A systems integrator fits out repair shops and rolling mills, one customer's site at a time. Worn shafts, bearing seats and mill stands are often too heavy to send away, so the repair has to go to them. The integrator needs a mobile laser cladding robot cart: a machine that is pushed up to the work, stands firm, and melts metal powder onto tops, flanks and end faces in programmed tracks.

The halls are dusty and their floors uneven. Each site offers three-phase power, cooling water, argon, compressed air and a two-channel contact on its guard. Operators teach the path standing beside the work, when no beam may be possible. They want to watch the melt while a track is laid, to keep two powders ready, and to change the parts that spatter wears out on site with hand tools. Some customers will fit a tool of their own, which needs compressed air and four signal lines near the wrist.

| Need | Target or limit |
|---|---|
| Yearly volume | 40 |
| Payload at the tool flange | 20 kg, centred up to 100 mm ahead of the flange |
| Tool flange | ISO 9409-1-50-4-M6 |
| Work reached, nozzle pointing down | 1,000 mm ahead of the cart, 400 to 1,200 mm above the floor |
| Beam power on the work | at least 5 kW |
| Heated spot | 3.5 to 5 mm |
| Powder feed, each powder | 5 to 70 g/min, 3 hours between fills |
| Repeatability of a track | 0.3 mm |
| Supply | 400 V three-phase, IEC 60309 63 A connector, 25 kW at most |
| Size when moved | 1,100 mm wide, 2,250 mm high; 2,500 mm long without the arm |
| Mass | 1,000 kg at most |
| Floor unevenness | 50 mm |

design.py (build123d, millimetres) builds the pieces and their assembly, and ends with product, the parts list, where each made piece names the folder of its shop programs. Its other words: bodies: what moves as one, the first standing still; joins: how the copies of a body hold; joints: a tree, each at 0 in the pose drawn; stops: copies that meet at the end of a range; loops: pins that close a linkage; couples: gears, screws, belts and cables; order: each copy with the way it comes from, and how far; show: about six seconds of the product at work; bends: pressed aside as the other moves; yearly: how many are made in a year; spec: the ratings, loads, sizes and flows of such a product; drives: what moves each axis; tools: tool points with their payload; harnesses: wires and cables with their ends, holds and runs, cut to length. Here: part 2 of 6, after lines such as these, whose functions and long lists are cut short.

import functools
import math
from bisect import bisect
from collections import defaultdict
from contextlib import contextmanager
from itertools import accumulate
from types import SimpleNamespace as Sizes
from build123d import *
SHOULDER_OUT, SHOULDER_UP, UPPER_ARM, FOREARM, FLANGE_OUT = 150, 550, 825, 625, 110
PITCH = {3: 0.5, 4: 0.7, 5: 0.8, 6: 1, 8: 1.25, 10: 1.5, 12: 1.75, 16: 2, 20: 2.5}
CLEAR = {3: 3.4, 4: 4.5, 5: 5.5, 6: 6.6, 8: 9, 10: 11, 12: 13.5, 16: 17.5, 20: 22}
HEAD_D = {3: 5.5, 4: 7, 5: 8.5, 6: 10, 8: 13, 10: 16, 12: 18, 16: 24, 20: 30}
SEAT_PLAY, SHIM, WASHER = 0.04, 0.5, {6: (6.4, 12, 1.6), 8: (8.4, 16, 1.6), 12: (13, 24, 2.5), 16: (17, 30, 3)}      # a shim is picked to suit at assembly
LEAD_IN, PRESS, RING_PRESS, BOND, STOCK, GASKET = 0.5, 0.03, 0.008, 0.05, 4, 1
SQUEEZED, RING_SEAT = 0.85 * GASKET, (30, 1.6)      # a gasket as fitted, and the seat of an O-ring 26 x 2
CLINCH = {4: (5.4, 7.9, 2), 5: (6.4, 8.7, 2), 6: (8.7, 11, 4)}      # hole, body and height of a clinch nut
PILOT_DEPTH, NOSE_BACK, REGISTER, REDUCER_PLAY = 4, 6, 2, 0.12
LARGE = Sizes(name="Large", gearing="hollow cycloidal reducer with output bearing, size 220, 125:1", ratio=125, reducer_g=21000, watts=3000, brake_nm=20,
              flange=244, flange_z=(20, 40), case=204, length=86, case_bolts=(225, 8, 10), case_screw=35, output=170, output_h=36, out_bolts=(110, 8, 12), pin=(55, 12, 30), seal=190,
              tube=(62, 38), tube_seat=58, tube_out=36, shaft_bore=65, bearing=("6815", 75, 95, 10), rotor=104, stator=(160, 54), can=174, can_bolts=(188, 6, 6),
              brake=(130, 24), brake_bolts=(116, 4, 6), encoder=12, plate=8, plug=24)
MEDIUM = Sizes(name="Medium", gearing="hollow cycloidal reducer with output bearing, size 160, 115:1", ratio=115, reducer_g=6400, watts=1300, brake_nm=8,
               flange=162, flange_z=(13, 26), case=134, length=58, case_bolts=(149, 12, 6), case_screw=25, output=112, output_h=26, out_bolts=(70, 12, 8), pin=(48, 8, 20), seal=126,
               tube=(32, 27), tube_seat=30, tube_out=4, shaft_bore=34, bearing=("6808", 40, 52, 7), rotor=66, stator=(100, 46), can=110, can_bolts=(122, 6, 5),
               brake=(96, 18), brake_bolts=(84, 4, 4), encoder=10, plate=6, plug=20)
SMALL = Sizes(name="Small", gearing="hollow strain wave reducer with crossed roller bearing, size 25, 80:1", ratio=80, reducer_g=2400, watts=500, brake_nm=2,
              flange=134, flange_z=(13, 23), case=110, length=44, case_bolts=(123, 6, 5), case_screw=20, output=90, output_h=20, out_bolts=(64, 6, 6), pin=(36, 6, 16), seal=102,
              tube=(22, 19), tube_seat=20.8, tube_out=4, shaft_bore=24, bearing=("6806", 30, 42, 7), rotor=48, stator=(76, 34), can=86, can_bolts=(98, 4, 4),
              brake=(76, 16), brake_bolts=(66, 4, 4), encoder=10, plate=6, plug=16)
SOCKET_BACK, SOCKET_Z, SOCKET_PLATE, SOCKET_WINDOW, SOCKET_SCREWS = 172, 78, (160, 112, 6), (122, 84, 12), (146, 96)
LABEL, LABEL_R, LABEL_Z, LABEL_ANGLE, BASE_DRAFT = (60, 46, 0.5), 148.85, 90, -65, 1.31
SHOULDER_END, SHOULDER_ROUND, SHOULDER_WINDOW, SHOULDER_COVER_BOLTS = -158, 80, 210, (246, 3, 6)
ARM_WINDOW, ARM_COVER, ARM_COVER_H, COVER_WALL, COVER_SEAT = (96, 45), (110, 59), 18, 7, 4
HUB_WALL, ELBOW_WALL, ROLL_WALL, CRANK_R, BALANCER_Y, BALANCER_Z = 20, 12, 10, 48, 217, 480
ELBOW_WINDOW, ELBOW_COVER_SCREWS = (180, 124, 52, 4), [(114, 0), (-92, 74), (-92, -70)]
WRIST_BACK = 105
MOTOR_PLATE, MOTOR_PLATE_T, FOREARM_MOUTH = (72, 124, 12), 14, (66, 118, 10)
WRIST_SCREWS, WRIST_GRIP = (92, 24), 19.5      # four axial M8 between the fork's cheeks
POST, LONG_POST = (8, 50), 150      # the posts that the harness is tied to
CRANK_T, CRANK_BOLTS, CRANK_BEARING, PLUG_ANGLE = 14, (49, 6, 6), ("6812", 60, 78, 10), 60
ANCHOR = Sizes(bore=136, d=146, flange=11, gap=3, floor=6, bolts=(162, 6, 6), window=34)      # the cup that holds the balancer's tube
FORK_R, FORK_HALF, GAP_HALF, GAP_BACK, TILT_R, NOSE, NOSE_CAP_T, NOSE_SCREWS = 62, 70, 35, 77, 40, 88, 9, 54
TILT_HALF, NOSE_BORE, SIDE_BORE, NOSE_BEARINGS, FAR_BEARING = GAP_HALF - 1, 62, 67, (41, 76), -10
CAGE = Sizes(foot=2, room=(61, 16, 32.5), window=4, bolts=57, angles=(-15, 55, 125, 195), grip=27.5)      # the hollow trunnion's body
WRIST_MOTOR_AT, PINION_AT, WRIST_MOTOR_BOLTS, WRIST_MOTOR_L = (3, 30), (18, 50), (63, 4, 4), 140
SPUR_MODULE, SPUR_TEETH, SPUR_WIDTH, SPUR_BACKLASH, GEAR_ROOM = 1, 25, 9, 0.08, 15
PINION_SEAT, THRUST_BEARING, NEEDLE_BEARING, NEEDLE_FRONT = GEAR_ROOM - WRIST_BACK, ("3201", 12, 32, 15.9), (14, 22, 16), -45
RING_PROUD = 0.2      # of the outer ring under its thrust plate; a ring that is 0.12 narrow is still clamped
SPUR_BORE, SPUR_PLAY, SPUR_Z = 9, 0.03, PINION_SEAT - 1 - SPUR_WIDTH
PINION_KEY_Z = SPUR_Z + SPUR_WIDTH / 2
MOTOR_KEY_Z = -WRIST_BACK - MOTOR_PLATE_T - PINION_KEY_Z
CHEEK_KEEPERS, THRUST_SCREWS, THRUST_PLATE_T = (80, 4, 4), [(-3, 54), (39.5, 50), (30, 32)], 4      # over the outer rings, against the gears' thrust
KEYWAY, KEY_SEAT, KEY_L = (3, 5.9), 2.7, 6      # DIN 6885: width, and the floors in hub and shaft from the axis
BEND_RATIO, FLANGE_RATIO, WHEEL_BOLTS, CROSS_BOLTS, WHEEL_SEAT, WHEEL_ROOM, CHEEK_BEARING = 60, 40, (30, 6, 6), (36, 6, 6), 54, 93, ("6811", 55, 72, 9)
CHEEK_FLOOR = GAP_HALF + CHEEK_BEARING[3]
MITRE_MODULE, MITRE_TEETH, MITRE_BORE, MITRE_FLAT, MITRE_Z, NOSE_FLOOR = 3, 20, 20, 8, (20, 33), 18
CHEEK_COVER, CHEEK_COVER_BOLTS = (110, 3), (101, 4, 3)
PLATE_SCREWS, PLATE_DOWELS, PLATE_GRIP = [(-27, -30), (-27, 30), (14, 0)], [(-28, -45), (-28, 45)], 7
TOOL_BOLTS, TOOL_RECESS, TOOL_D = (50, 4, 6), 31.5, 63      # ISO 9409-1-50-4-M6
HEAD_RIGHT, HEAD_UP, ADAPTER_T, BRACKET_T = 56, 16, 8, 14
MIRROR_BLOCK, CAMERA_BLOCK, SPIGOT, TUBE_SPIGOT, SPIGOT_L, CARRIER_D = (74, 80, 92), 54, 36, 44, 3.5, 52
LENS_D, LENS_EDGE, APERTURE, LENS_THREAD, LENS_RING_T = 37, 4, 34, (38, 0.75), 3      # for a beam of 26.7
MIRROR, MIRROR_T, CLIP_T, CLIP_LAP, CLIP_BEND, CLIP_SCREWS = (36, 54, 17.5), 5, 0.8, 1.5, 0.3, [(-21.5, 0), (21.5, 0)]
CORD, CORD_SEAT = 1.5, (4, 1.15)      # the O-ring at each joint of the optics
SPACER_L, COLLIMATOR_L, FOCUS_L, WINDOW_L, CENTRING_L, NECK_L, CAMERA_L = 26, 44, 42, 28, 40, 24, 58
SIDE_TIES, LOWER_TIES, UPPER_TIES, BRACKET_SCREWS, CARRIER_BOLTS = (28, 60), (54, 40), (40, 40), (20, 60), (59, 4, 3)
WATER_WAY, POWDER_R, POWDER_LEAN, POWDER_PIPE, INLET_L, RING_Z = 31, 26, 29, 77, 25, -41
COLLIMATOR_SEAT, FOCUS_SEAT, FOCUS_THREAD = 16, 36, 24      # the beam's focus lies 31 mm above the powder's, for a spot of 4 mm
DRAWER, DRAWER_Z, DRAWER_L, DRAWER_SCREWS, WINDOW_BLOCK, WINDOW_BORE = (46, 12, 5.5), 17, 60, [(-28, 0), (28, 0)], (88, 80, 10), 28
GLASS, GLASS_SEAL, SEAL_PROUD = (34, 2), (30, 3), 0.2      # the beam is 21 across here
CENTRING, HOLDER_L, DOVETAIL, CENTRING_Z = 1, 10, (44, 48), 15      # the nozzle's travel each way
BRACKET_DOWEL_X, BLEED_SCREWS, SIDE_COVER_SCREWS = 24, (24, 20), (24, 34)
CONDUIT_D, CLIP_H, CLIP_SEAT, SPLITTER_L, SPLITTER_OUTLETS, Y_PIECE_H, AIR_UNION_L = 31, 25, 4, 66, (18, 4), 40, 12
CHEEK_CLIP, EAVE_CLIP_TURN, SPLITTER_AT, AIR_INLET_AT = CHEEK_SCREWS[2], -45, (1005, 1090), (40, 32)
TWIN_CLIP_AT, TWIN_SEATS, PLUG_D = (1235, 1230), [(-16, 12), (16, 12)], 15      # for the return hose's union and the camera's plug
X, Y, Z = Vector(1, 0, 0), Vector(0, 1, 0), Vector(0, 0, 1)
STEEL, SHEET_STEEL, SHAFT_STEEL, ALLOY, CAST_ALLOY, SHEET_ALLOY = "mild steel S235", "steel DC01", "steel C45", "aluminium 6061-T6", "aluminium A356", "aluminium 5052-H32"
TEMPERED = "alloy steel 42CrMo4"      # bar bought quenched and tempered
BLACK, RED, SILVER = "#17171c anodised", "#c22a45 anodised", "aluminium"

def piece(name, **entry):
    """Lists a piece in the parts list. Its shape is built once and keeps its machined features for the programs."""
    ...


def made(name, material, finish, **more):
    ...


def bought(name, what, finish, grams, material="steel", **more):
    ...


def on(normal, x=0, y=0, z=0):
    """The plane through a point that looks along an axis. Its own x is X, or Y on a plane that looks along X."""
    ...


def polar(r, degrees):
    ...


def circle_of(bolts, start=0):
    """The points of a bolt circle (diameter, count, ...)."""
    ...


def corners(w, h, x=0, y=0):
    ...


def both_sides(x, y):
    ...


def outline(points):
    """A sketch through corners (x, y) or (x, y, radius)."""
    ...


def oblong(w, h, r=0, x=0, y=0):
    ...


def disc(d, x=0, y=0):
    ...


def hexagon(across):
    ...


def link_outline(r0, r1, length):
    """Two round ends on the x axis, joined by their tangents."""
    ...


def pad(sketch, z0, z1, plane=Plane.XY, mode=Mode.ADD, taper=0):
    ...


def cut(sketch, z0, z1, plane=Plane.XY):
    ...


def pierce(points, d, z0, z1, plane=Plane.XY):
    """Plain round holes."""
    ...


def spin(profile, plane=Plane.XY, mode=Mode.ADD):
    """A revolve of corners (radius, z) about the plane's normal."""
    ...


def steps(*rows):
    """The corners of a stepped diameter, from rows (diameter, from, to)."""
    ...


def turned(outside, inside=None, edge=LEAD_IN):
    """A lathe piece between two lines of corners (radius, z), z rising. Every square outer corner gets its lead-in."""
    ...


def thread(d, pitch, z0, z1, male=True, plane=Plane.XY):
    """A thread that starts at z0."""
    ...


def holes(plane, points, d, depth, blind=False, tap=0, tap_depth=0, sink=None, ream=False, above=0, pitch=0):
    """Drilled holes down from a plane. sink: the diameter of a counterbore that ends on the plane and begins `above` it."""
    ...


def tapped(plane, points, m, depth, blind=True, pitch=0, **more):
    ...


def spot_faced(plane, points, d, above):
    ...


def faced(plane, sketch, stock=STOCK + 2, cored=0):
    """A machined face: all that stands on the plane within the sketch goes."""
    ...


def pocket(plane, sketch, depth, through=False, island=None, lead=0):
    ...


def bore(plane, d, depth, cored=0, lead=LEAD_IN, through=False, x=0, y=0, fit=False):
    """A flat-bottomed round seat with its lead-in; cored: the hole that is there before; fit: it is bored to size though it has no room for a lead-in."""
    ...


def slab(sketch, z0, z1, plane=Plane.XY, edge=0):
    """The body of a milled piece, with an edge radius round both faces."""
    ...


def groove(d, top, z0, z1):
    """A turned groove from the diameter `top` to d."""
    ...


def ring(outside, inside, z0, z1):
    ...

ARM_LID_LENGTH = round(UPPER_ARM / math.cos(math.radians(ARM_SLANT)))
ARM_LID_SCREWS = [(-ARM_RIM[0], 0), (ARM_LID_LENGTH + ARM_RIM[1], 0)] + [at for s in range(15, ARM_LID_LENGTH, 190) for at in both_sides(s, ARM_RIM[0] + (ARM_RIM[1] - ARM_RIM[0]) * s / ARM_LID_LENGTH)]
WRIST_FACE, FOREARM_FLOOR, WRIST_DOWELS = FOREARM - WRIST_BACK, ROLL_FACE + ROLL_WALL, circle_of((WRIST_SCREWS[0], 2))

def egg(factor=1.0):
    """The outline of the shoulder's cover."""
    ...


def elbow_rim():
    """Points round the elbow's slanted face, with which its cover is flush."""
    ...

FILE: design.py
@bought("Air union", "push-in bulkhead union M8, 6 mm hose outside and 4 mm inside, with thread sealant", "chrome", 12, "brass")
def make_air_union():
    with BuildPart() as fitting:
        spin(steps((6.6, -AIR_UNION_L, -6), (8, -6, 0), (11, 0, 13), (9, 13, 16), (3, 16, -AIR_UNION_L)))
        pad(hexagon(12) - disc(3), 0, 5)
        thread(8, PITCH[8], -6, 0)
    return fitting.part


def snap_clip(name, what, d, mouth, grams):
    @bought(name, f"snap-in clip for {what}, one screw M5", "black plastic", grams, "PA6")
    def make():
        foot = CLIP_H - d / 2 - 0.5
        with BuildPart() as clip:
            pad(disc(16), 0, foot)
            pad(disc(d + 7, 0, CLIP_H), -10, 10, on(X))
            cut(disc(d, 0, CLIP_H) + oblong(mouth, 20, 0, 0, CLIP_H + 12), -10, 10, on(X))
            holes(on(Z, z=CLIP_SEAT), [(0, 0)], CLEAR[5], CLIP_SEAT, sink=10.5, above=foot + 1)
        return clip.part
    return make


make_conduit_clip, make_bundle_clip = snap_clip("Conduit clip", "corrugated conduit 23", CONDUIT_D, 22, 9), snap_clip("Bundle clip", "a bundle of 19 mm", 19, 13, 7)


@bought("Powder splitter", "powder splitter, one inlet to four outlets, push-in for 6 mm hose", SILVER, 95, "aluminium")
def make_powder_splitter():
    with BuildPart() as splitter:
        turned(steps((12, 0, 14), (CONDUIT_D, 26, SPLITTER_L)))
        spin([(0, 0), (2, 0), (2, 24), (11, 44), (7, 44), (0, 28)], mode=Mode.SUBTRACT)
        pierce(circle_of(SPLITTER_OUTLETS, 45), 3.6, 44, SPLITTER_L)
    return splitter.part


@bought("Fibre plug", "QBH plug of the process fibre, with its dust cap", "steel", 300, "stainless steel")
def make_fibre_plug():
    with BuildPart() as plug:
        turned(steps((12, 0, 10), (CONDUIT_D, 30, 85), (18, 85, 145)))
    return plug.part


@bought("Hose union", "straight push-in union for 6 mm hose", "black plastic", 6, "acetal (POM)")
def make_hose_union():
    with BuildPart() as union:
        turned(steps((PLUG_D, 0, 35)), steps((6, 0, 16), (4, 16, 19), (6, 19, 35)))
    return union.part


@bought("Camera plug", "moulded hybrid plug M12 Y-coded of the camera lead", "black plastic", 20, "PA6")
def make_camera_plug():      # IEC 61076-2-113
    with BuildPart() as plug:
        turned(steps((9, 0, 10), (PLUG_D, 10, 42), (12, 42, 50)))
    return plug.part


@bought("Twin clip", "snap-in twin clip for 15 mm, one screw M5", "black plastic", 6, "PA6")
def make_twin_clip():
    with BuildPart() as clip:
        pad(oblong(14, 40, 2), 0, CLIP_SEAT)
        for y, z in TWIN_SEATS:
            pad(disc(PLUG_D + 5, y, z), -7, 7, on(X))
            cut(disc(PLUG_D, y, z) + oblong(12, 10, 0, y, z + 7), -7, 7, on(X))
        pierce([(0, 0)], CLEAR[5], 0, CLIP_SEAT)
    return clip.part


def tie_post(name, length, grams):
    @bought(name, f"spacer post M5 x {length}", "zinc steel", grams)
    def make():
        with BuildPart() as post:
            pad(hexagon(POST[0] - 1), 0, length)
            pad(disc(5), -5.5, 0)
            thread(5, PITCH[5], -5.5, 0)
        return post.part
    return make


make_tie_post, make_long_tie_post = tie_post("Tie post", POST[1], 17), tie_post("Long tie post", LONG_POST, 50)


@bought("Earth post", "screw-in earthing stud M6 with collar and nut, M5 end", "brass", 12, "brass")
def make_earth_post():
    with BuildPart() as stud:
        spin([(0, -5.5), *steps((5, -5.5, 0), (6, 0, 20)), (0, 20)])
        pad(hexagon(11), 0, 6)
        thread(5, PITCH[5], -5.5, 0)
    return stud.part


@functools.cache
def clinch_nut(m):
    @piece(f"Clinch nut M{m}", bought=f"CLINCH M{m}")
    def make():
        shank, across, high = CLINCH[m]
        with BuildPart() as nut:
            spin(steps((shank, -0.9, 0), (across, 0, high), (m, high, -0.9)))
        return nut.part
    return make


@functools.cache
def o_ring(d, cord):
    @piece(f"O-ring {d}", bought=f"ORING {d}x{cord}")
    def make():
        with BuildPart() as seal:
            Torus((d + cord) / 2, cord / 2)
        return seal.part
    return make


def flat_ring(name, what, outside, inside, t, **more):
    @bought(name, what, "steel", round(0.006 * (outside ** 2 - inside ** 2) * t, 1), **more)
    def make():
        with BuildPart() as washer:
            ring(outside, inside, 0, t)
        return washer.part
    return make


KEEPER_T = 1.6
make_keeper = flat_ring("Keeper washer", "heavy washer DIN 7349 M4, hardened", 12, 4.3, KEEPER_T)
make_seal_washer = flat_ring("Bonded washer M4", "bonded sealing washer M4", 7, 4.5, 1, material="stainless steel")


@functools.cache
def washer(m):
    @piece(f"Washer M{m}", bought=f"ISO7089 M{m}")
    def make():      # 300 HV
        inside, outside, t = WASHER[m]
        with BuildPart() as plain:
            ring(outside, inside, 0, t)
        return plain.part
    return make


@piece("Thin nut M8", bought="ISO4035 M8")
def make_thin_nut():
    with BuildPart() as nut:
        pad(hexagon(13) - disc(8), 0, 4)
    return nut.part


@bought("Shaft nut", "shaft nut KM5, M25x1.5", "steel", 28)
def make_shaft_nut():
    with BuildPart() as nut:
        ring(38, 25, 0, 7)
        with PolarLocations(19, 4):
            Box(4, 5, 14, mode=Mode.SUBTRACT)
        thread(25, 1.5, 0, 7, male=False)
    return nut.part


# ================================================================ Arm: joint cartridges
ANCHOR_SCREWS, ANCHOR_DOWELS, CRANK_DOWELS = circle_of(ANCHOR.bolts, 30), circle_of((ANCHOR.bolts[0], 2)), circle_of((CRANK_BOLTS[0], 2))
CRANK_TURN = 150      # from the shoulder's cartridge


def cartridge(s):
    """Gives a size its stations along the axis and its pieces."""
    d, bearing_d, bearing_w = s.bearing[1:]
    back = -s.length
    s.stator_z = back - 4 - s.stator[1]
    s.floor = s.stator_z - 6
    s.can_end = s.floor - bearing_w - 4
    s.brake_end = s.can_end - s.brake[1]
    s.encoder_end = s.brake_end - s.encoder
    s.end, s.plug_z, s.post_r = s.encoder_end - s.plate, s.stator_z + s.plug / 2 + 2, s.brake[0] / 2 - 11
    rear_bolts, rib = circle_of(s.brake_bolts, 45), -s.output_h
    pilot = s.brake[0] - 2      # housing, brake, encoder, end plate and tube each centre the next
    motor, brake, encoder = f"frameless servo motor {s.stator[0]} mm, 400 V {s.watts} W", f"spring-applied brake 24 V {s.brake_nm} Nm", f"multi-turn absolute ring encoder, battery-less, bore {d - 2}, 5 V"

    def driving_flat(r):
        return oblong(2, d, 0, r + BOND + 1) & disc(d + 4)

    @bought(f"{s.name} reducer case", s.gearing, "blackened steel", round(0.6 * s.reducer_g))
    def make_case():
        with BuildPart() as case:
            spin(steps((s.stator[0] - 0.05, back - 3, back), (s.case, back, -s.flange_z[1]), (s.flange, -s.flange_z[1], -s.flange_z[0]), (s.case, -s.flange_z[0], -NOSE_BACK),
                       (s.seal, -NOSE_BACK, -12), (s.output + 0.1, -12, rib + 5.05), (s.output + 8.1, rib + 5.05, rib - 0.05), (d + 28.1, rib - 0.05, rib - 6.05), (d + 22.1, rib - 6.05, back - 3)))
            pierce(circle_of(s.case_bolts, 180 / s.case_bolts[1]), CLEAR[s.case_bolts[2]], -s.flange_z[1], -s.flange_z[0])
            tapped(on(-Z, z=back), circle_of(s.can_bolts), s.can_bolts[2], 12)
        return case.part

    @bought(f"{s.name} reducer output", s.gearing, "steel", round(0.32 * s.reducer_g))
    def make_output():
        with BuildPart() as output:
            turned(steps((s.output + 8, rib, rib + 5), (s.output, rib + 5, 0)), steps((s.shaft_bore, rib, 0)))
            tapped(on(Z), circle_of(s.out_bolts, 180 / s.out_bolts[1]), s.out_bolts[2], 2 * s.out_bolts[2])
            holes(on(Z), [(-s.pin[0], 0)], s.pin[1], s.pin[2] / 2, blind=True)
        return output.part

    @bought(f"{s.name} reducer input", s.gearing, "steel", round(0.08 * s.reducer_g))
    def make_input():
        with BuildPart() as hub:
            spin(steps((d + 22, back, rib - 6), (d + 28, rib - 6, rib - 0.1), (d, rib - 0.1, back)))
            pad(driving_flat(d / 2 - 1), back + 3, rib - 2)
        return hub.part

    @made(f"{s.name} motor housing", ALLOY, SILVER)
    def make_housing():
        with BuildPart() as housing:
            rear = [(ANCHOR.bore - SEAT_PLAY, s.can_end - REGISTER, s.can_end), (s.can, s.can_end, back - 8)] if s is LARGE else [(s.can, s.can_end - REGISTER, back - 8)]
            turned(steps(*rear, (s.case - 2, back - 8, back)),
                   steps((s.brake[0] + SEAT_PLAY, s.can_end - REGISTER, s.can_end), (bearing_d - 3, s.can_end, s.can_end + 4), (bearing_d + BOND, s.can_end + 4, s.floor),
                         (s.stator[0] - 4, s.floor, s.stator_z), (s.stator[0] + BOND, s.stator_z, back)))
            holes(on(Z, z=back), circle_of(s.can_bolts), CLEAR[s.can_bolts[2]], 8)
            tapped(on(-Z, z=s.can_end), rear_bolts, s.brake_bolts[2], bearing_w + 4, blind=False)
            if s is LARGE:      # waist and shoulder share the housing; the shoulder's takes the anchor cup
                tapped(on(-Z, z=s.can_end), ANCHOR_SCREWS, ANCHOR.bolts[2], 10.5)
                holes(on(-Z, z=s.can_end), ANCHOR_DOWELS, 6, 9, blind=True, ream=True)
            holes(Plane((*polar(s.can / 2, PLUG_ANGLE), s.plug_z), z_dir=(*polar(1, PLUG_ANGLE), 0)), [(0, 0)], s.plug, 10)
        return housing.part

    @made(f"{s.name} rotor shaft", SHAFT_STEEL, "steel")
    def make_shaft():
        tip, tail = rib - 2, s.encoder_end + 1
        with BuildPart() as shaft:
            turned(steps((d - 2 - BOND, tail, s.brake_end), (d - 1 - BOND, s.brake_end, s.can_end - 2), (d + 0.012, s.can_end - 2, s.floor), (d + 5 - BOND, s.floor, back - 4),
                         (d + 8, back - 4, back), (d - BOND, back, tip)), steps((s.shaft_bore, tail, tip)))
            for r, z0, z1 in ((d / 2 - 1.5, tail - 6, s.can_end - 2), (d / 2 - 1, back + 2, tip + 6)):      # flats for the brake and the reducer
                pocket(Plane((d / 2, 0, (z0 + z1) / 2), x_dir=Z, z_dir=X), oblong(z1 - z0, 40, 5.5), d / 2 - r)
        return shaft.part

    @bought(f"{s.name} stator", motor, "copper", round(0.0052 * (s.stator[0] ** 2 - s.rotor ** 2) * s.stator[1], -1))
    def make_stator():
        with BuildPart() as stator:
            ring(s.stator[0], s.rotor + 1.6, s.stator_z, back - 4)
            ring(s.rotor + 8, s.rotor + 3, s.stator_z - 3, s.stator_z)
        return stator.part

    @bought(f"{s.name} magnet ring", motor, "blackened steel", round(0.006 * (s.rotor ** 2 - (d + 5) ** 2) * s.stator[1], -1))
    def make_magnets():
        with BuildPart() as magnets:
            ring(s.rotor, d + 5, s.stator_z, back - 4)
        return magnets.part

    @bought(f"{s.name} brake body", brake, "blackened steel", round(0.003 * s.brake[0] ** 2 * s.brake[1], -1))
    def make_brake():
        with BuildPart() as magnet:
            spin(steps((pilot - SEAT_PLAY, s.brake_end, s.brake_end + REGISTER + 0.5), (s.brake[0], s.brake_end + REGISTER + 0.5, s.can_end), (d + 11, s.can_end, s.brake_end)))
            cut(disc(s.brake_bolts[0] - 10), s.can_end - 7.2, s.can_end - 3.8)
            pierce(rear_bolts, CLEAR[s.brake_bolts[2]], s.brake_end, s.can_end)
        return magnet.part

    @bought(f"{s.name} brake disc", brake, "steel", 2 * d)
    def make_brake_disc():
        with BuildPart() as rotor:
            ring(d + 9, d - 1, s.can_end - 14, s.can_end - 2)
            ring(s.brake_bolts[0] - 12, d, s.can_end - 7, s.can_end - 4)
            pad(driving_flat(d / 2 - 1.5), s.can_end - 14, s.can_end - 3)
        return rotor.part

    @bought(f"{s.name} encoder head", encoder, "aluminium", round(0.0012 * s.brake[0] ** 2 * s.encoder, -1), "aluminium")
    def make_encoder():
        with BuildPart() as head:
            ring(s.brake[0], d + 13, s.encoder_end, s.brake_end)
            ring(s.brake[0], pilot, s.encoder_end - REGISTER, s.brake_end + REGISTER)
            pierce(rear_bolts, CLEAR[s.brake_bolts[2]], s.encoder_end, s.brake_end)
        return head.part

    @bought(f"{s.name} encoder ring", encoder, "steel", d)
    def make_encoder_ring():
        with BuildPart() as scale_ring:
            ring(d + 12, d - 2, s.encoder_end + 2, s.brake_end)
        return scale_ring.part

    @made(f"{s.name} end plate", STEEL, "blackened steel")
    def make_plate():
        with BuildPart() as plate:
            turned(steps((pilot - SEAT_PLAY, 0, s.plate)), steps((s.tube_seat, 0, s.plate)), edge=0.3)
            holes(on(Z, z=s.plate), rear_bolts, CLEAR[s.brake_bolts[2]], s.plate)
            tapped(on(-Z), [(s.post_r, 0)], 5, s.plate, blind=False)
        return plate.part

    @made(f"{s.name} cable tube", STEEL, "blackened steel")
    def make_tube():
        """Its shoulder squares it on the end plate for the TIG seam."""
        with BuildPart() as tube:
            turned(steps((s.tube_seat - SEAT_PLAY, s.end - 3, s.encoder_end), (s.tube[0], s.encoder_end, s.tube_out)), steps((s.tube[1], s.end - 3, s.tube_out)), edge=0.3)
        return tube.part

    s.make = Sizes(case=make_case, output=make_output, input=make_input, housing=make_housing, shaft=make_shaft, stator=make_stator, magnets=make_magnets,
                   brake=make_brake, brake_disc=make_brake_disc, encoder=make_encoder, encoder_ring=make_encoder_ring, plate=make_plate, tube=make_tube)
    return make_housing, make_shaft, make_plate, make_tube


make_large_motor_housing, make_large_rotor_shaft, make_large_end_plate, make_large_cable_tube = cartridge(LARGE)
make_medium_motor_housing, make_medium_rotor_shaft, make_medium_end_plate, make_medium_cable_tube = cartridge(MEDIUM)
make_small_motor_housing, make_small_rotor_shaft, make_small_end_plate, make_small_cable_tube = cartridge(SMALL)


ANCHOR_FLOOR = LARGE.encoder_end - ANCHOR.gap
ANCHOR_END = ANCHOR_FLOOR - ANCHOR.floor


@made("Anchor cup", STEEL, "blackened steel")
def make_anchor_cup():
    """Leads the balancer's 144 Nm round brake and encoder, which it doesn't touch, into the motor housing: two dowels, and six M6 that hold 700 Nm."""
    s, back = LARGE, on(-Z, z=ANCHOR_END)
    rim = s.can_end - ANCHOR.flange
    with BuildPart() as cup:
        turned(steps((ANCHOR.d, ANCHOR_END, rim), (s.can, rim, s.can_end)), steps((s.tube_seat, ANCHOR_END, ANCHOR_FLOOR), (ANCHOR.bore, ANCHOR_FLOOR, s.can_end)))
        plugs = Plane(Rot(0, 0, PLUG_ANGLE) * on(X, ANCHOR.d / 2, 0, (ANCHOR_FLOOR + rim) / 2).location)
        pocket(plugs, oblong(ANCHOR.window, rim - ANCHOR_FLOOR - 1, 7), 8, through=True)
        holes(on(Z, z=s.can_end), ANCHOR_SCREWS, CLEAR[ANCHOR.bolts[2]], ANCHOR.flange)
        holes(on(Z, z=s.can_end), ANCHOR_DOWELS, 6, ANCHOR.flange, ream=True)
        holes(back, circle_of(s.brake_bolts, 45), HEAD_D[s.brake_bolts[2]] + 2, ANCHOR.floor)
        tapped(back, [(s.post_r, 0)], 5, ANCHOR.floor, blind=False)
    return cup.part


@made("Torque tube", STEEL, "blackened steel")
def make_torque_tube():
    """The shoulder's cable tube, which carries the crank. Its journal is ground after welding, from the cup's bore, for the ball bearing in the
    upper arm that takes the balancer's pull: 3.7 kN, a third of its static rating."""
    s, face = LARGE, Plane(Pos(0, 0, LARGE.tube_out) * Rot(0, 0, CRANK_TURN))
    with BuildPart() as tube:
        turned(steps((s.tube_seat - SEAT_PLAY, s.end - 3, ANCHOR_FLOOR), (s.tube[0], ANCHOR_FLOOR, 0), (CRANK_BEARING[1] - 0.02, 0, s.tube_out)), steps((s.tube[1], s.end - 3, s.tube_out)))
        groove(CRANK_BEARING[1] - 0.6, s.tube[0], 0, 2)      # the grinding wheel's relief
        tapped(face, circle_of(CRANK_BOLTS, 30), CRANK_BOLTS[2], 14)
        holes(face, CRANK_DOWELS, 6, 9, blind=True, ream=True)
    return tube.part


@made("Balancer crank", SHAFT_STEEL, "blackened steel")
def make_balancer_crank():
    with BuildPart() as crank:
        slab(link_outline(34, 14, CRANK_R), 0, CRANK_T)
        bore(on(Z, z=CRANK_T), LARGE.tube[1] - 3, CRANK_T, through=True)
        holes(on(Z, z=CRANK_T), CRANK_DOWELS, 6, CRANK_T, ream=True)
        holes(on(Z, z=7.5), circle_of(CRANK_BOLTS, 30), CLEAR[6], 7.5, sink=11, above=CRANK_T - 7.5)
        tapped(on(Z, z=CRANK_T), [(CRANK_R, 0)], 12, CRANK_T, blind=False)
    return crank.part


BALANCER = "tension spring cylinder 3 kN, stroke 100"


@bought("Balancer barrel", BALANCER, "black paint", 2900)
def make_balancer_barrel():
    with BuildPart() as barrel:
        pad(disc(50), 30, 280, on(X))
        pad(link_outline(15, 12, 30), -6.8, 6.8)
        pierce([(0, 0)], 12.1, 40, 280, on(X))
        pierce([(0, 0)], 40.1, 130, 244, on(X))
        pierce([(0, 0)], 16.05, -7, 7)
    return barrel.part


@bought("Balancer rod", BALANCER, "chrome", 400)
def make_balancer_rod():
    with BuildPart() as rod:
        pad(disc(12), 10, 296, on(X))
        pad(disc(40), 284, 296, on(X))
        pad(disc(30) - disc(16.05), -6.8, 6.8)
    return rod.part


@made("Balancer pin", TEMPERED, "blackened steel")
def make_balancer_pin():
    with BuildPart() as pin:
        turned(steps((12, -15, 0), (16, 0, 14), (24, 14, 25)))
        groove(9.5, 12, -3.15, 0)
        thread(12, PITCH[12], -15, -2.4)
        for x in (-17.5, 17.5):
            pocket(on(Z, z=25), oblong(16, 32, 6.5, x), 8)
    return pin.part


def gasket(name, sketch, points, m):
    @made(name, "rubber NBR", "black rubber")
    def make():
        with BuildPart() as sheet:
            pad(sketch, 0, GASKET)
            pierce(points, CLEAR[m], 0, GASKET)
        return sheet.part
    return make


make_shoulder_gasket = gasket("Shoulder gasket", outline([tuple(egg(0.995).edge() @ (k / 60))[:2] for k in range(60)]) - disc(SHOULDER_WINDOW), circle_of(SHOULDER_COVER_BOLTS), 6)
make_arm_gasket = gasket("Arm gasket", link_outline(*ARM_COVER, ARM_LID_LENGTH) - link_outline(*ARM_WINDOW, ARM_LID_LENGTH), ARM_LID_SCREWS, 5)
make_cheek_gasket = gasket("Cheek gasket", disc(CHEEK_COVER[0]) - disc(WHEEL_ROOM), circle_of(CHEEK_COVER_BOLTS, 45), 3)
make_socket_gasket = gasket("Socket gasket", oblong(*SOCKET_PLATE) - oblong(*SOCKET_WINDOW), corners(*SOCKET_SCREWS), 5)
HOOD_SCREWS, HOOD_LOCKS, HOOD_ENTRY = (130, 32), both_sides(0, 29), (85, 0, 50)      # heavy-duty housing, size 24B, with screw locking


@made("Elbow gasket", "rubber NBR", "black rubber")
def make_elbow_gasket():
    with BuildPart() as sheet:
        pad(outline([(0.98 * x, 0.98 * y) for x, y in elbow_rim()]) - oblong(*ELBOW_WINDOW), 0, GASKET)
        pierce(ELBOW_COVER_SCREWS, CLEAR[5], 0, GASKET)
    return sheet.part


@made("Socket plate", SHEET_ALLOY, SILVER)
def make_socket_plate():
    with BuildPart() as plate:
        pad(oblong(*SOCKET_PLATE) - oblong(112, 35, 2), 0, 4)
        pierce(corners(*SOCKET_SCREWS), CLEAR[5], 0, 4)
        tapped(on(Z, z=4), corners(*HOOD_SCREWS), 4, 4, blind=False)
        tapped(on(Z, z=4), [AIR_INLET_AT], 8, 4, blind=False)
    return plate.part


@bought("Arm socket", "heavy-duty bulkhead socket 24B with six power and signal modules, 72 contacts, 400 V 10 A", "grey paint", 420, "aluminium")
def make_arm_socket():
    with BuildPart() as socket:
        pad(oblong(140, 43.5, 4), 0, 4)
        pad(oblong(110, 34, 2), -12, 20)
        pad(oblong(16, 72, 6), 0, 10)
        pierce(corners(*HOOD_SCREWS), CLEAR[4], 0, 4)
        tapped(on(Z, z=10), HOOD_LOCKS, 6, 10, blind=False)
    return socket.part


@bought("Arm plug", "heavy-duty hood 24B with side entry, 400 V 10 A", "grey paint", 480, "aluminium")
def make_arm_plug():
    with BuildPart() as hood:
        pad(oblong(120, 43, 5), 10, 72, taper=2)
        pad(oblong(16, 72, 6), 10, 18)
        pad(disc(32, 0, HOOD_ENTRY[2]), 50, HOOD_ENTRY[0], on(X))
        cut(oblong(110.2, 34.2, 2), 10, 20)
        pierce(HOOD_LOCKS, CLEAR[6], 10, 18)
    return hood.part


@made("Rating plate", SHEET_ALLOY, "black paint")
def make_rating_plate():
    width, height, t = LABEL
    with BuildPart() as plate:
        revolve(Plane.XZ * oblong(t, height, 0, LABEL_R + t / 2), Axis.Z, math.degrees(width / LABEL_R))
    return plate.part


# ================================================================ Wrist
def nose_outline(radius, half, length):
    """A round end at the origin that runs out to a square end at x = length."""
    x, y = polar(radius, math.degrees(math.atan2(half, length) + math.acos(radius / math.hypot(half, length))))
    with BuildSketch() as sketch:
        with BuildLine():
            ThreePointArc((x, y), (-radius, 0), (x, -y))
            Polyline((x, -y), (length, -half), (length, half), (x, y))
        make_face()
    return sketch.sketch.face()


GREASE_FACE, GREASE_PORTS = on(-X, -49, 0, -68), [(-52, 0), (52, 0)]      # plugged ways to the pinions' bearings

@made("Wrist fork", ALLOY, SILVER)
def make_wrist_fork():
    """Its back is a flange on two dowels. Four M8 at 15 kN draw it onto the forearm, over flange sealant, and hold 400 Nm of roll by friction alone."""
    back, recess = on(-Z, z=-WRIST_BACK), CHEEK_COVER[1] + SQUEEZED
    with BuildPart() as fork:
        slab(nose_outline(FORK_R, 54, WRIST_BACK + 7), -FORK_HALF, FORK_HALF, Plane((0, 0, 0), x_dir=-Z, z_dir=Y), edge=6)
        faced(back, oblong(112, 2 * FORK_HALF + 2), 7)
        for side in (X, -X):
            pocket(Plane(side * FORK_R, x_dir=Z, z_dir=side), oblong(2 * GAP_BACK + 8, 2 * GAP_HALF, 11, 4), FORK_R, through=True)
        for side in (Y, -Y):
            cheek = on(side).offset(FORK_HALF)
            bore(cheek, CHEEK_COVER[0] + 0.5, recess, lead=0)
            bore(cheek.offset(-recess), WHEEL_ROOM, FORK_HALF - recess - CHEEK_FLOOR, lead=0)
            bore(on(side).offset(CHEEK_FLOOR), CHEEK_BEARING[2] - RING_PRESS, CHEEK_BEARING[3], through=True)
            tapped(cheek.offset(-recess), circle_of(CHEEK_COVER_BOLTS, 45), 3, 7)
            tapped(on(side).offset(CHEEK_FLOOR), circle_of(CHEEK_KEEPERS), 4, CHEEK_BEARING[3], blind=False)
        for x, y in both_sides(17, 41):
            pocket(back, oblong(58, 52, 12, x, y), GEAR_ROOM + RING_PROUD)
        floor, shoulder = on(-Z, z=PINION_SEAT + RING_PROUD), PINION_SEAT + THRUST_BEARING[3]
        for x, y in both_sides(*PINION_AT):
            bore(floor, THRUST_BEARING[2] - RING_PRESS, THRUST_BEARING[3] - RING_PROUD, lead=0, x=x, y=y, fit=True)
            bore(on(-Z, z=shoulder), NEEDLE_BEARING[1] - RING_PRESS, NEEDLE_FRONT - shoulder, lead=0, x=x, y=y, fit=True)
        holes(on(-Z, z=NEEDLE_FRONT), both_sides(*PINION_AT), 16, 8, blind=True)
        tapped(floor, [p for at in THRUST_SCREWS for p in both_sides(*at)], 4, 9.5)
        tapped(back, PLATE_SCREWS, 6, 14.5)
        holes(back, PLATE_DOWELS + WRIST_DOWELS, 6, 9, blind=True, ream=True)
        holes(back, corners(*WRIST_SCREWS), CLEAR[8], WRIST_GRIP)
        spot_faced(on(Z, z=WRIST_GRIP - WRIST_BACK), corners(*WRIST_SCREWS), 15, WRIST_BACK - GAP_BACK - WRIST_GRIP)
        holes(GREASE_FACE, GREASE_PORTS, 6.8, 56, True, 8, 11, sink=14, above=9, pitch=PITCH[8])
    return fork.part


@made("Cheek cover", SHEET_ALLOY, SILVER)
def make_cheek_cover():
    with BuildPart() as cover:
        pad(disc(CHEEK_COVER[0]), 0, CHEEK_COVER[1])
        pierce(circle_of(CHEEK_COVER_BOLTS, 45), CLEAR[3], 0, CHEEK_COVER[1])
    return cover.part


@made("Motor plate", ALLOY, SILVER)
def make_motor_plate():
    """Here and in the fork, dowel holes and seats are cut in one set-up: the spur gears' centres hold to 0.04, for 0.13 to 0.19 of backlash."""
    rear = on(Z, z=MOTOR_PLATE_T)
    with BuildPart() as plate:
        slab(oblong(*MOTOR_PLATE), 0, MOTOR_PLATE_T)
        for x, y in both_sides(*WRIST_MOTOR_AT):
            bore(rear, 30, MOTOR_PLATE_T, lead=0, through=True, x=x, y=y)
            bore(rear, 40, 3, cored=30, x=x, y=y)
            tapped(rear, [(x + u, y + v) for u, v in circle_of(WRIST_MOTOR_BOLTS, 45)], 4, MOTOR_PLATE_T, blind=False)
        holes(on(Z, z=PLATE_GRIP), PLATE_SCREWS, CLEAR[6], PLATE_GRIP, sink=11, above=MOTOR_PLATE_T - PLATE_GRIP)
        holes(rear, PLATE_DOWELS, 6, MOTOR_PLATE_T, ream=True)
    return plate.part


def key_seat(z):
    cut(oblong(KEYWAY[0], KEY_L, 1.4), 0, KEYWAY[0], on(X, KEY_SEAT, 0, z))


@bought("Parallel key", "parallel key DIN 6885, 3 x 3 x 6", "steel", 0.4)
def make_parallel_key():
    with BuildPart() as key:
        pad(oblong(KEYWAY[0] - 0.025, KEY_L - 0.1, 1.4), 0, KEYWAY[0])
    return key.part


WRIST_SERVO = "servo motor 56 mm, 400 V 400 W, 1.3 Nm, with 24 V brake and battery-less multi-turn absolute encoder"


@bought("Wrist motor", WRIST_SERVO, "black paint", 1650)
def make_wrist_motor():
    with BuildPart() as motor:
        pad(oblong(56, 56, 6), 0, 8)
        spin([(0, -2.5), *steps((39.97, -2.5, 0), (53, 0, 104), (50, 104, WRIST_MOTOR_L)), (0, WRIST_MOTOR_L)])
        pierce(circle_of(WRIST_MOTOR_BOLTS, 45), CLEAR[4], 0, 8)
        pierce([(0, 0)], 9.1, -3, 60)
    return motor.part


@bought("Wrist motor shaft", WRIST_SERVO, "steel", 42)
def make_wrist_motor_shaft():
    with BuildPart() as shaft:
        turned(steps((SPUR_BORE - SPUR_PLAY, MOTOR_KEY_Z - SPUR_WIDTH / 2, 60)))
        key_seat(MOTOR_KEY_Z)
    return shaft.part


SPUR_BLANK = steps((SPUR_MODULE * (SPUR_TEETH + 2), 0, SPUR_WIDTH), (SPUR_BORE, SPUR_WIDTH, 0))


@made("Spur gear", TEMPERED, "steel")
def make_spur_gear():
    pitch_r = SPUR_MODULE * SPUR_TEETH / 2
    base_r, root_r, tip_r = pitch_r * math.cos(math.radians(20)), pitch_r - 1.25 * SPUR_MODULE, pitch_r + SPUR_MODULE
    involute = lambda r: math.tan(a := math.acos(min(base_r / r, 1))) - a
    half = lambda r: math.degrees((math.pi * SPUR_MODULE / 2 - SPUR_BACKLASH) / (2 * pitch_r) + involute(pitch_r) - involute(r))
    flank = [root_r, base_r, pitch_r - 0.35, pitch_r, pitch_r + 0.5, tip_r]
    with BuildPart() as gear:
        pad(outline([polar(r, 360 * k / SPUR_TEETH + side * half(r)) for k in range(SPUR_TEETH) for side in (-1, 1) for r in flank[::-side]]), 0, SPUR_WIDTH)
        cut(disc(SPUR_BORE) + oblong(KEYWAY[1], KEYWAY[0], 0, KEYWAY[1] / 2), 0, SPUR_WIDTH)
    return gear.part


def hypoid_set(name, ratio, bolts):
    what = f"hypoid reducer set, case-hardened and lapped wheel and pinion, {ratio}:1"

    @bought(f"{name} hypoid wheel", what, "steel", 340)
    def make_wheel():
        with BuildPart() as wheel:
            spin([(8, 0), (27, 0), (27, 2), (31, 2), (31, 1.2), (44, 1.2), (44, 11), (23, 11), (23, 5), (8, 5)])
            with Locations((0, 0, 2)), PolarLocations(38, ratio):
                Box(18, 100 / ratio, 3, rotation=(0, 0, 28), mode=Mode.SUBTRACT)
            pierce(circle_of(bolts), CLEAR[6], 0, 5)
        return wheel.part

    @bought(f"{name} hypoid pinion", what, "steel", 68)
    def make_pinion():
        """At 100 Nm the mesh pushes 4.6 kN along it and 1.8 kN across, 20 mm ahead of the needle bearing: 130 MPa and 0.03 mm."""
        tail, neck, collar = SPUR_Z - 4.5, PINION_SEAT + 0.3, PINION_SEAT + THRUST_BEARING[3] + SHIM
        with BuildPart() as pinion:
            turned(steps((8, tail, SPUR_Z + 1), (SPUR_BORE - SPUR_PLAY, SPUR_Z + 1, neck), (THRUST_BEARING[1] + 0.01, neck, collar), (18, collar, collar + 10),
                         (NEEDLE_BEARING[0], collar + 10, NEEDLE_FRONT + 1)) + [(5.5, -41), (4.7, -27)], edge=0.2)
            key_seat(PINION_KEY_Z)
            thread(8, PITCH[8], tail, SPUR_Z + 1)
        return pinion.part
    return make_wheel, make_pinion


BEND_GEARS, FLANGE_GEARS = hypoid_set("Bend", BEND_RATIO, WHEEL_BOLTS), hypoid_set("Flange", FLANGE_RATIO, CROSS_BOLTS)


@bought("Needle bearing", "needle roller bearing NK 14/16, 14 x 22 x 16", "steel", 21)
def make_needle_bearing():
    d, outside, width = NEEDLE_BEARING
    with BuildPart() as needles:
        turned(steps((outside, 0, width)), steps((d + 0.03, 0, width)), edge=0.3)
    return needles.part


make_pinion_shim = flat_ring("Pinion shim", "shim ring DIN 988, 12 x 18 x 0.5", 18, 12.1, SHIM)
make_gear_spacer = flat_ring("Gear spacer", "shim ring DIN 988, 9 x 15 x 1", 15, 9.1, 1)
make_mitre_shim = flat_ring("Mitre shim", "shim ring DIN 988, 20 x 28 x 0.5", 28, 20.1, SHIM)


@made("Thrust plate", SHAFT_STEEL, "blackened steel")
def make_thrust_plate():
    with BuildPart() as plate:
        pad(outline([(-9, 44), (WRIST_MOTOR_AT[0], 30), (10, 25), (45, 25, 11), (45, 66.7, 12), (-9, 66.7, 12)]), 0, THRUST_PLATE_T)
        pierce([PINION_AT, WRIST_MOTOR_AT], SPUR_MODULE * (SPUR_TEETH + 2) + 1.4, 0, THRUST_PLATE_T)
        pierce(THRUST_SCREWS, CLEAR[4], 0, THRUST_PLATE_T)
    return plate.part


@bought("Mitre gear", "case-hardened mitre gear, module 3, 20 teeth, face 14, 52 Nm, D bore 20", "steel", 160)
def make_mitre_gear():
    """2 kN on a tooth at 50 Nm, 180 MPa at its root. The teeth push it against its shoulder whichever way it turns."""
    flank, r, (toe, back) = [(0.9, -1.5), (0.85, -0.5), (0.75, 0), (0.57, 0.5), (0.33, 1)], MITRE_MODULE * MITRE_TEETH / 2, MITRE_Z
    with BuildPart() as gear:
        spin([(0, toe), (16.7, toe), (27.3, 32.6), (27, back), (0, back)])
        tooth = loft([Plane((r * f, 0, r * f), x_dir=-Y, z_dir=(1, 0, 1)) * outline([(side * u * f * MITRE_MODULE, v * f * MITRE_MODULE) for side in (1, -1) for u, v in flank[::side]])
                      for f in (0.66, 0.99)], mode=Mode.PRIVATE)
        with PolarLocations(0, MITRE_TEETH):
            add(tooth)
        spin([(0, toe - 1), *steps((2 * r, toe - 1, back - 1), (30, back - 1, back)), (0, back)], mode=Mode.INTERSECT)
        cut(disc(MITRE_BORE) - oblong(4, MITRE_BORE, 0, MITRE_FLAT + BOND + 2), toe, back)
    return gear.part


def gear_flat():
    """The flat that drives a mitre gear."""
    pocket(Plane((MITRE_FLAT + 2.5, 0, MITRE_Z[1] - 9), x_dir=Z, z_dir=X), oblong(18, 26, 5.5), 2.5)


CAGE_HEADS, CAGE_SCREWS = on(-Y, y=CAGE.foot - CAGE.grip), [polar(CAGE.bolts / 2, -angle) for angle in CAGE.angles]


@made("Tilt housing", ALLOY, SILVER)
def make_tilt_housing():
    nose = on(Z, z=NOSE - SHIM)
    with BuildPart() as housing:
        slab(nose_outline(TILT_R, TILT_HALF, NOSE + 6), -TILT_HALF, TILT_HALF, Plane((0, 0, 0), x_dir=Z, z_dir=Y), edge=5)
        faced(nose, oblong(2 * TILT_R, 2 * TILT_R), 7)
        bore(on(Y, y=TILT_HALF), SIDE_BORE, TILT_HALF - CAGE.foot)
        bore(on(Y, y=CAGE.foot), 32 + PRESS, CAGE.foot - FAR_BEARING + 1)
        bore(on(-Y, y=-TILT_HALF), CHEEK_BEARING[1] + SEAT_PLAY, 1, lead=0.3)
        tapped(on(-Y, y=1 - TILT_HALF), circle_of(WHEEL_BOLTS), 6, 15)
        holes(CAGE_HEADS, CAGE_SCREWS, CLEAR[5], CAGE.grip, sink=9.5, above=TILT_HALF + CAGE.foot - CAGE.grip)
        bore(nose, NOSE_BORE, NOSE - SHIM - NOSE_FLOOR)
        tapped(nose, corners(NOSE_SCREWS, NOSE_SCREWS), 5, 12)
    return housing.part


@made("Nose cap", ALLOY, SILVER)
def make_nose_cap():
    """The flange's bearing cartridge; the shim under it sets the mitre gears' mesh."""
    (rear, front), top = NOSE_BEARINGS, NOSE + NOSE_CAP_T
    with BuildPart() as cap:
        turned(steps((NOSE_BORE - SEAT_PLAY, rear, NOSE), (88, NOSE, top)), steps((47 - RING_PRESS, rear, rear + 12), (42, rear + 12, front), (47 - RING_PRESS, front, top)))
        for k in range(4):
            pocket(on(Z, z=top), Rot(0, 0, 90 * k) * oblong(16, 74, 6.5, TILT_HALF + 8), NOSE_CAP_T, through=True)
        holes(on(Z, z=top), corners(NOSE_SCREWS, NOSE_SCREWS), CLEAR[5], NOSE_CAP_T)
    return cap.part


def shim(name, sketch, points, m):
    @made(name, "stainless steel 304", "steel")
    def make():
        with BuildPart() as sheet:
            pad(sketch, 0, SHIM)
            pierce(points, CLEAR[m], 0, SHIM)
        return sheet.part
    return make


make_nose_shim = shim("Nose shim", oblong(2 * TILT_HALF, 2 * TILT_HALF, 8) - disc(NOSE_BORE + 0.5), corners(NOSE_SCREWS, NOSE_SCREWS), 5)
make_wheel_shim = shim("Wheel shim", disc(48) - disc(16.5), circle_of(WHEEL_BOLTS) + circle_of(CROSS_BOLTS, 30), 6)


@made("Trunnion", SHAFT_STEEL, "steel")
def make_trunnion():
    with BuildPart() as trunnion:
        turned(steps((CHEEK_BEARING[1] + 0.01, TILT_HALF - 1, CHEEK_FLOOR), (59, CHEEK_FLOOR, CHEEK_FLOOR + 2), (48, CHEEK_FLOOR + 2, WHEEL_SEAT), (15.96, WHEEL_SEAT, WHEEL_SEAT + 4)))
        holes(on(Z, z=WHEEL_SEAT), circle_of(WHEEL_BOLTS), CLEAR[6], WHEEL_SEAT - TILT_HALF + 1)
    return trunnion.part


CROSS_BEARING = MITRE_Z[1] + SHIM


@made("Hollow trunnion", SHAFT_STEEL, "steel")
def make_hollow_trunnion():
    """Carries the tilt housing in the fork's bearing, and in the same plane the cross shaft's bearing. Its body is a cage round the mitre gear,
    open to the nose, that sits 32 deep in the housing; four M5 at 6 kN draw it onto the seat's floor, and 3.9 kN on the journal ask 1.7 kN of one."""
    (room, floor, roof), rim, top = CAGE.room, GAP_HALF - 0.3, CROSS_BEARING + 14
    with BuildPart() as trunnion:
        turned(steps((SIDE_BORE + PRESS, CAGE.foot, rim)) + [(30.5, rim), (30, GAP_HALF)] + steps((CHEEK_BEARING[1] + 0.01, GAP_HALF, top)),
               steps((48.5, CAGE.foot, roof), (47 - RING_PRESS, roof, CROSS_BEARING + 12), (43, CROSS_BEARING + 12, top)), edge=0.3)
        groove(room, 48.5, floor, roof)
        for z0, z1, depth in ((CAGE.foot - 7, floor + 7, NOSE_FLOOR), (floor, roof - 1.5, CAGE.window)):
            pocket(on(-Y, y=-TILT_HALF, z=(z0 + z1) / 2), oblong(SIDE_BORE + 14, z1 - z0, 6.5), TILT_HALF - depth)
        tapped(on(-Z, z=CAGE.foot), CAGE_SCREWS, 5, 9)
    return trunnion.part


@made("Cross shaft", TEMPERED, "steel")
def make_cross_shaft():
    toe, back, collar = *MITRE_Z, CROSS_BEARING + 12
    with BuildPart() as shaft:
        turned(steps((12.01, FAR_BEARING, FAR_BEARING + 10), (15.5, FAR_BEARING + 10, toe), (MITRE_BORE + PRESS, toe, back + 1), (25.01, back + 1, collar),
                     (29, collar, WHEEL_SEAT - 6), (48, WHEEL_SEAT - 6, WHEEL_SEAT), (15.96, WHEEL_SEAT, WHEEL_SEAT + 4)))
        gear_flat()
        tapped(on(Z, z=WHEEL_SEAT), circle_of(CROSS_BOLTS), 6, 6, blind=False)
    return shaft.part


@made("Tool flange", SHAFT_STEEL, "steel")
def make_tool_flange():
    face, rear = on(Z, z=FLANGE_OUT), NOSE_BEARINGS[0]
    with BuildPart() as flange:
        turned(steps((MITRE_BORE + PRESS, *MITRE_Z), (25.01, MITRE_Z[1], NOSE), (32, NOSE, FLANGE_OUT - 10), (TOOL_D, FLANGE_OUT - 10, FLANGE_OUT)))
        groove(22.8, 25, rear - 1.5, rear + 0.5)
        thread(25, 1.5, MITRE_Z[1], rear - 1)
        gear_flat()
        bore(face, TOOL_RECESS, 6)
        tapped(face, circle_of(TOOL_BOLTS, 45), 6, 10, blind=False)
        holes(face, [(TOOL_BOLTS[0] / 2, 0)], 6, 10, ream=True)
    return flange.part


@made("Trunnion spacer", SHAFT_STEEL, "steel")
def make_trunnion_spacer():
    """Picked to suit at assembly, so that the keepers preload both cheek bearings."""
    with BuildPart() as spacer:
        pad(disc(61) - disc(CHEEK_BEARING[1] + 0.4), 0, GAP_HALF - TILT_HALF)
    return spacer.part


def capped_socket():
    with BuildPart() as socket:
        turned(steps((16, -16, 0), (26, 0, 8), (19, 8, 18), (27, 18, 34)), edge=1)
        thread(16, 1.5, -16, 0)
    return socket.part


@bought("User socket", "circular user socket M16 with screw cap, 4 poles", "steel", 70, "brass")
def make_user_socket():
    return capped_socket()


# ================================================================ Cladding head
BLOCK_X, BLOCK_Y, BLOCK_Z = (size / 2 for size in MIRROR_BLOCK)
FIT, TUBE_FIT = SPIGOT - 0.06, TUBE_SPIGOT - 0.06
BRASS = "brass C360"
POWDER_PORTS = [Plane(Rot(0, 0, 90 * k) * Pos(POWDER_R, 0, -2.77) * Rot(0, POWDER_LEAN, 0)) for k in range(4)]
GLASS_SEAT, SHIELD_PORT = DRAWER[1] / 2 + SEAL_PROUD - GLASS_SEAL[1] - GLASS[1], Plane((*polar(40, 67.5), 25), z_dir=(*polar(1, 67.5), 0))
CENTRING_SCREWS = [Plane((*polar(40, a), CENTRING_Z), z_dir=(*polar(1, a), 0)) for a in (22.5, 112.5, 202.5, 292.5)]
DRAWER_MOUTH, CARRIER_DOWEL = on(-Y, 0, -WINDOW_BLOCK[1] / 2, DRAWER_Z), (0, CARRIER_BOLTS[0] / 2)
MIRROR_COVER_SCREWS, CAMERA_COVER_SCREWS, BRACKET_DOWELS = both_sides(0, 38), both_sides(0, 22), both_sides(BRACKET_DOWEL_X, BRACKET_SCREWS[1] / 2)


def sealed_seat(face, d, cored=0, threaded=False):
    """The seat of a spigot. An O-ring lies round the spigot in a recess, and is squeezed by 23% when the metal faces meet."""
    wider, deep = CORD_SEAT
    bore(face, d + wider, deep, cored=cored, lead=0)
    if d > cored and not threaded:
        bore(face.offset(-deep), d, SPIGOT_L + 0.2 - deep, cored=cored, lead=0, fit=True)


def ring_groove(d, z):
    """For an O-ring on a spigot that goes into a bore d."""
    groove(d - 2 * CORD_SEAT[1], d, z - 1, z + 1)


@made("Tool adapter", ALLOY, SILVER)
def make_tool_adapter():
    with BuildPart() as adapter:
        turned(steps((TOOL_RECESS - 0.05, -4, 0), (TOOL_D, 0, ADAPTER_T), (TOOL_RECESS - 0.05, ADAPTER_T, ADAPTER_T + 4)))
        holes(on(Z, z=ADAPTER_T), circle_of(TOOL_BOLTS, 45), CLEAR[6], ADAPTER_T)
        holes(on(Z, z=ADAPTER_T), [(TOOL_BOLTS[0] / 2, 0)], 6.2, ADAPTER_T)
    return adapter.part


@made("Head bracket", ALLOY, SILVER)
def make_head_bracket():
    front = on(Z, z=BRACKET_T)
    with BuildPart() as bracket:
        slab(oblong(96, 130, 10, -10, 25), 0, BRACKET_T)
        bore(front, TOOL_RECESS, BRACKET_T, through=True)
        holes(front.offset(-6.5), circle_of(TOOL_BOLTS, 45), CLEAR[6], BRACKET_T - 6.5, sink=11, above=6.5)
        holes(front, [(TOOL_BOLTS[0] / 2, 0)], 6.2, BRACKET_T)
        holes(front, corners(*BRACKET_SCREWS[::-1], -HEAD_UP, HEAD_RIGHT), CLEAR[6], BRACKET_T)
        holes(front, [(z - HEAD_UP, HEAD_RIGHT + x) for x, z in BRACKET_DOWELS], 6, BRACKET_T, ream=True)
    return bracket.part


@made("Mirror block", ALLOY, BLACK)
def make_mirror_block():
    """Its walls, like the camera block's, are closed behind the covers: the optics come out at the sealed joints."""
    top, bottom, left, right, front = on(Z, z=BLOCK_Z), on(-Z, z=-BLOCK_Z), on(-X, -BLOCK_X), on(X, BLOCK_X), on(-Y, y=-BLOCK_Y)
    with BuildPart() as block:
        slab(oblong(*MIRROR_BLOCK[:2], 3), -BLOCK_Z, BLOCK_Z)
        for face, ties, m, depth in ((top, UPPER_TIES, 4, 33), (bottom, LOWER_TIES, 5, 42), (left, SIDE_TIES, 5, 18)):
            bore(face, SPIGOT, depth, lead=LEAD_IN * (face is top))
            tapped(face, corners(*ties), m, 12)
        for face in (bottom, left):
            sealed_seat(face, TUBE_SPIGOT, SPIGOT)
        bore(right, CARRIER_D, BLOCK_X + 23)
        tapped(right, circle_of(CARRIER_BOLTS, 45), 3, 8)
        holes(right, [CARRIER_DOWEL], 3, 7, blind=True, ream=True)
        tapped(front, MIRROR_COVER_SCREWS, 3, 7)
        tapped(on(Y, y=BLOCK_Y), corners(*BRACKET_SCREWS), 6, 13)
        holes(on(Y, y=BLOCK_Y), BRACKET_DOWELS, 6, 9, blind=True, ream=True)
    return block.part


@made("Mirror cover", SHEET_ALLOY, RED)
def make_mirror_cover():
    with BuildPart() as cover:
        pad(oblong(32, 88, 2), 0, 3)
        pierce(MIRROR_COVER_SCREWS, CLEAR[3], 0, 3)
    return cover.part


@made("Head plate", SHEET_ALLOY, SILVER)
def make_head_plate():
    with BuildPart() as plate:
        pad(oblong(30, 14, 1), 0, 1)
    return plate.part


MIRROR_FACE, CARRIER_RING, NECK_RING = Plane((0, 0, 0), x_dir=X, z_dir=(0, -1, -1)), BLOCK_X - 5, -7.5
CARRIER_PORT = on(X, 23, 0, BLOCK_X + 13)


@made("Mirror carrier", ALLOY, BLACK)
def make_mirror_carrier():
    with BuildPart() as carrier:
        turned(steps((CARRIER_D - 0.06, -21, BLOCK_X), (66, BLOCK_X, BLOCK_X + 6), (46, BLOCK_X + 6, BLOCK_X + 20)))
        ring_groove(CARRIER_D, CARRIER_RING)
        slant = MIRROR_FACE.offset(-CLIP_BEND)
        faced(slant, oblong(56, 76, 0, 0, 1), 34)
        pocket(slant, oblong(MIRROR[0] + 0.2, MIRROR[1] + 0.2, MIRROR[2]), MIRROR_T - CLIP_BEND)
        tapped(slant, CLIP_SCREWS, 3, 6)
        holes(on(Y, y=CARRIER_D / 2), [(0, 0)], 16, 29)
        holes(on(Z, z=BLOCK_X + 6), circle_of(CARRIER_BOLTS, 45), CLEAR[3], 6)
        holes(on(Z, z=BLOCK_X + 6), [CARRIER_DOWEL], 3, 6, ream=True)
        holes(CARRIER_PORT, [(0, 0)], 6.8, 21, True, 8, 6, pitch=PITCH[8])
        tapped(on(Z, z=BLOCK_X + 20), [(0, 0)], 8, 16)
    return carrier.part


def optic(name, what, d, edge, crown=0):
    @bought(name, what, "clear", round(0.0017 * d * d * (edge + crown / 2)), "glass")
    def make():
        with BuildPart() as glass:
            pad(disc(d), 0, edge)
            if crown:
                spin([(0, edge), (d / 2 - 2, edge), (d / 4, edge + crown, 25), (0, edge + crown)])
        return glass.part
    return make


make_collimator_lens = optic("Collimator lens", "fused silica lens 37, f 100, 6 kW", LENS_D, LENS_EDGE, 2)
make_focus_lens = optic("Focus lens", "fused silica lens 37, f 200, 6 kW", LENS_D, LENS_EDGE, 1)
make_cover_glass = optic("Cover glass", "fused silica window 34 x 2, 6 kW", *GLASS)


@bought("Folding mirror", "dichroic mirror 36 x 54 x 5, 1070 nm, 6 kW", "clear", 18, "glass")
def make_mirror():
    with BuildPart() as glass:
        pad(oblong(*MIRROR), -MIRROR_T, 0)
    return glass.part


@made("Mirror clip", "stainless spring steel 301", "steel", flexible=True)
def make_mirror_clip():
    """Screwed down at its sides, it presses both ends of the mirror into the carrier's recess, with 8 N on 18 g; 36 stay clear for the beam."""
    width, length, _ = MIRROR
    with BuildPart() as clip:
        pad(oblong(49, length + 6, 24) - oblong(width + 1, length - 2 * CLIP_LAP, width / 2), 0, CLIP_T)
        pierce(CLIP_SCREWS, CLEAR[3], 0, CLIP_T)
    return clip.part


@bought("Lens ring", "threaded lens retaining ring M38x0.75, clear bore 34", "steel", 5, "stainless steel")
def make_lens_ring():
    with BuildPart() as retainer:
        ring(LENS_THREAD[0], APERTURE, 0, LENS_RING_T)
        cut(oblong(LENS_THREAD[0] + 2, 1.2), LENS_RING_T - 0.8, LENS_RING_T)
        thread(*LENS_THREAD, 0, LENS_RING_T)
    return retainer.part


@bought("Glass seal", "spring-energised PTFE face seal for a cover glass, 30 x 34 x 3", "white plastic", 2, "PTFE", flexible=True)
def make_glass_seal():
    """A stiff ring with a steel spring between its lips: it slides on the slot's roof, bridges the beam's bore and can't roll."""
    inside, outside, high = GLASS_SEAL[0] / 2, GLASS[0] / 2, GLASS_SEAL[1]
    lip = [(outside, 0.4), (inside + 0.8, 0), (inside + 0.4, 0), (inside, 0.4), (inside, 0.8), (outside - 0.7, 0.8)]
    with BuildPart() as seal:
        spin(lip + [(r, high - z) for r, z in lip[::-1]])
    return seal.part


def lens_tube(d, length, ledge, ties):
    """A tube with a spigot at each end, threaded down to a ledge for the rings that hold its lens; the thread's crests centre the lens."""
    m, top = LENS_THREAD[0], length + SPIGOT_L
    with BuildPart() as tube:
        turned(steps((TUBE_FIT, -SPIGOT_L, 0), (d, 0, length), (TUBE_FIT, length, top)), steps((APERTURE, -SPIGOT_L, ledge), (m, ledge, top)))
        groove(m + 0.4, m - 0.8, ledge, ledge + 2)
        thread(*LENS_THREAD, top, ledge + 1.5, male=False)
        holes(on(Z, z=length), corners(*ties), 5.8, length)
    return tube.part


@made("Collimator tube", ALLOY, SILVER)
def make_collimator_tube():
    return lens_tube(80, SPACER_L, COLLIMATOR_SEAT, SIDE_TIES)


@made("Focus tube", ALLOY, SILVER)
def make_focus_tube():
    """Its lens lies between two rings, which set the focus over 9 mm, for a spot of 3.2 to 4.4."""
    return lens_tube(78, FOCUS_L, FOCUS_THREAD, LOWER_TIES)


@made("Collimator block", ALLOY, BLACK)
def make_collimator_block():
    with BuildPart() as block:
        slab(oblong(2 * BLOCK_Y, 96, 3), 0, COLLIMATOR_L)
        bore(on(Z, z=COLLIMATOR_L), SPIGOT, COLLIMATOR_L, lead=0, through=True, fit=True)
        sealed_seat(on(Z, z=COLLIMATOR_L), SPIGOT, SPIGOT)
        sealed_seat(on(-Z), TUBE_SPIGOT, SPIGOT)
        holes(on(Z, z=COLLIMATOR_L), corners(*SIDE_TIES), 6, COLLIMATOR_L)
        for side in (Y, -Y):
            holes(on(side, z=COLLIMATOR_L / 2).offset(48), [(-WATER_WAY, 0), (WATER_WAY, 0)], 6.8, 48.5, True, 8, 8, pitch=PITCH[8])
        tapped(on(X, BLOCK_Y, 0, COLLIMATOR_L / 2), [(0, 0)], 6, 8, blind=False)      # bleed port
        tapped(on(X, BLOCK_Y, 0, COLLIMATOR_L / 2), corners(*BLEED_SCREWS), 3, 6)
    return block.part


@made("Bleed plate", SHEET_ALLOY, SILVER)
def make_bleed_plate():
    with BuildPart() as plate:
        pad(oblong(32, 28, 3) - disc(CLEAR[6]), 0, 3)
        pierce(corners(*BLEED_SCREWS), CLEAR[3], 0, 3)
    return plate.part


@bought("Bleed screw", "slotted sealing screw M6 x 8 with large head and O-ring", "steel", 11, "stainless steel")
def make_bleed_screw():
    with BuildPart() as plug:
        turned(steps((6, -8, 0), (20, 0, 4)))
        cut(oblong(1.6, 22), 2.4, 4)
        thread(6, PITCH[6], -8, 0)
    return plug.part


@made("Fibre flange", ALLOY, SILVER)
def make_fibre_flange():
    with BuildPart() as flange:
        recess = 38 - CORD_SEAT[1]
        turned(steps((FIT, -SPIGOT_L, 0), (86, 0, 22), (56, 22, 38)), steps((32, -SPIGOT_L, 22), (30, 22, recess), (30 + CORD_SEAT[0], recess, 38)))
        thread(30, 1.5, recess, 20.5, male=False)
        holes(on(Z, z=22), corners(*SIDE_TIES), CLEAR[5], 22)
    return flange.part


@bought("Fibre socket", "water-cooled QBH fibre socket, 6 kW, with dust cap", "steel", 420, "stainless steel")
def make_fibre_socket():      # QBH bayonet
    with BuildPart() as socket:
        turned(steps((30, -12, 0), (40, 0, 48), (44, 48, 70)) + steps((20, 80, 83), (25, 83, 92)), edge=1)
        pierce([(0, 0)], 16, -12, 80)
        thread(30, 1.5, -12, 0)
        for side in (Y, -X):
            tapped(on(side, z=59).offset(21), [(0, 0)], 8, 6, sink=15, above=2)
    return socket.part
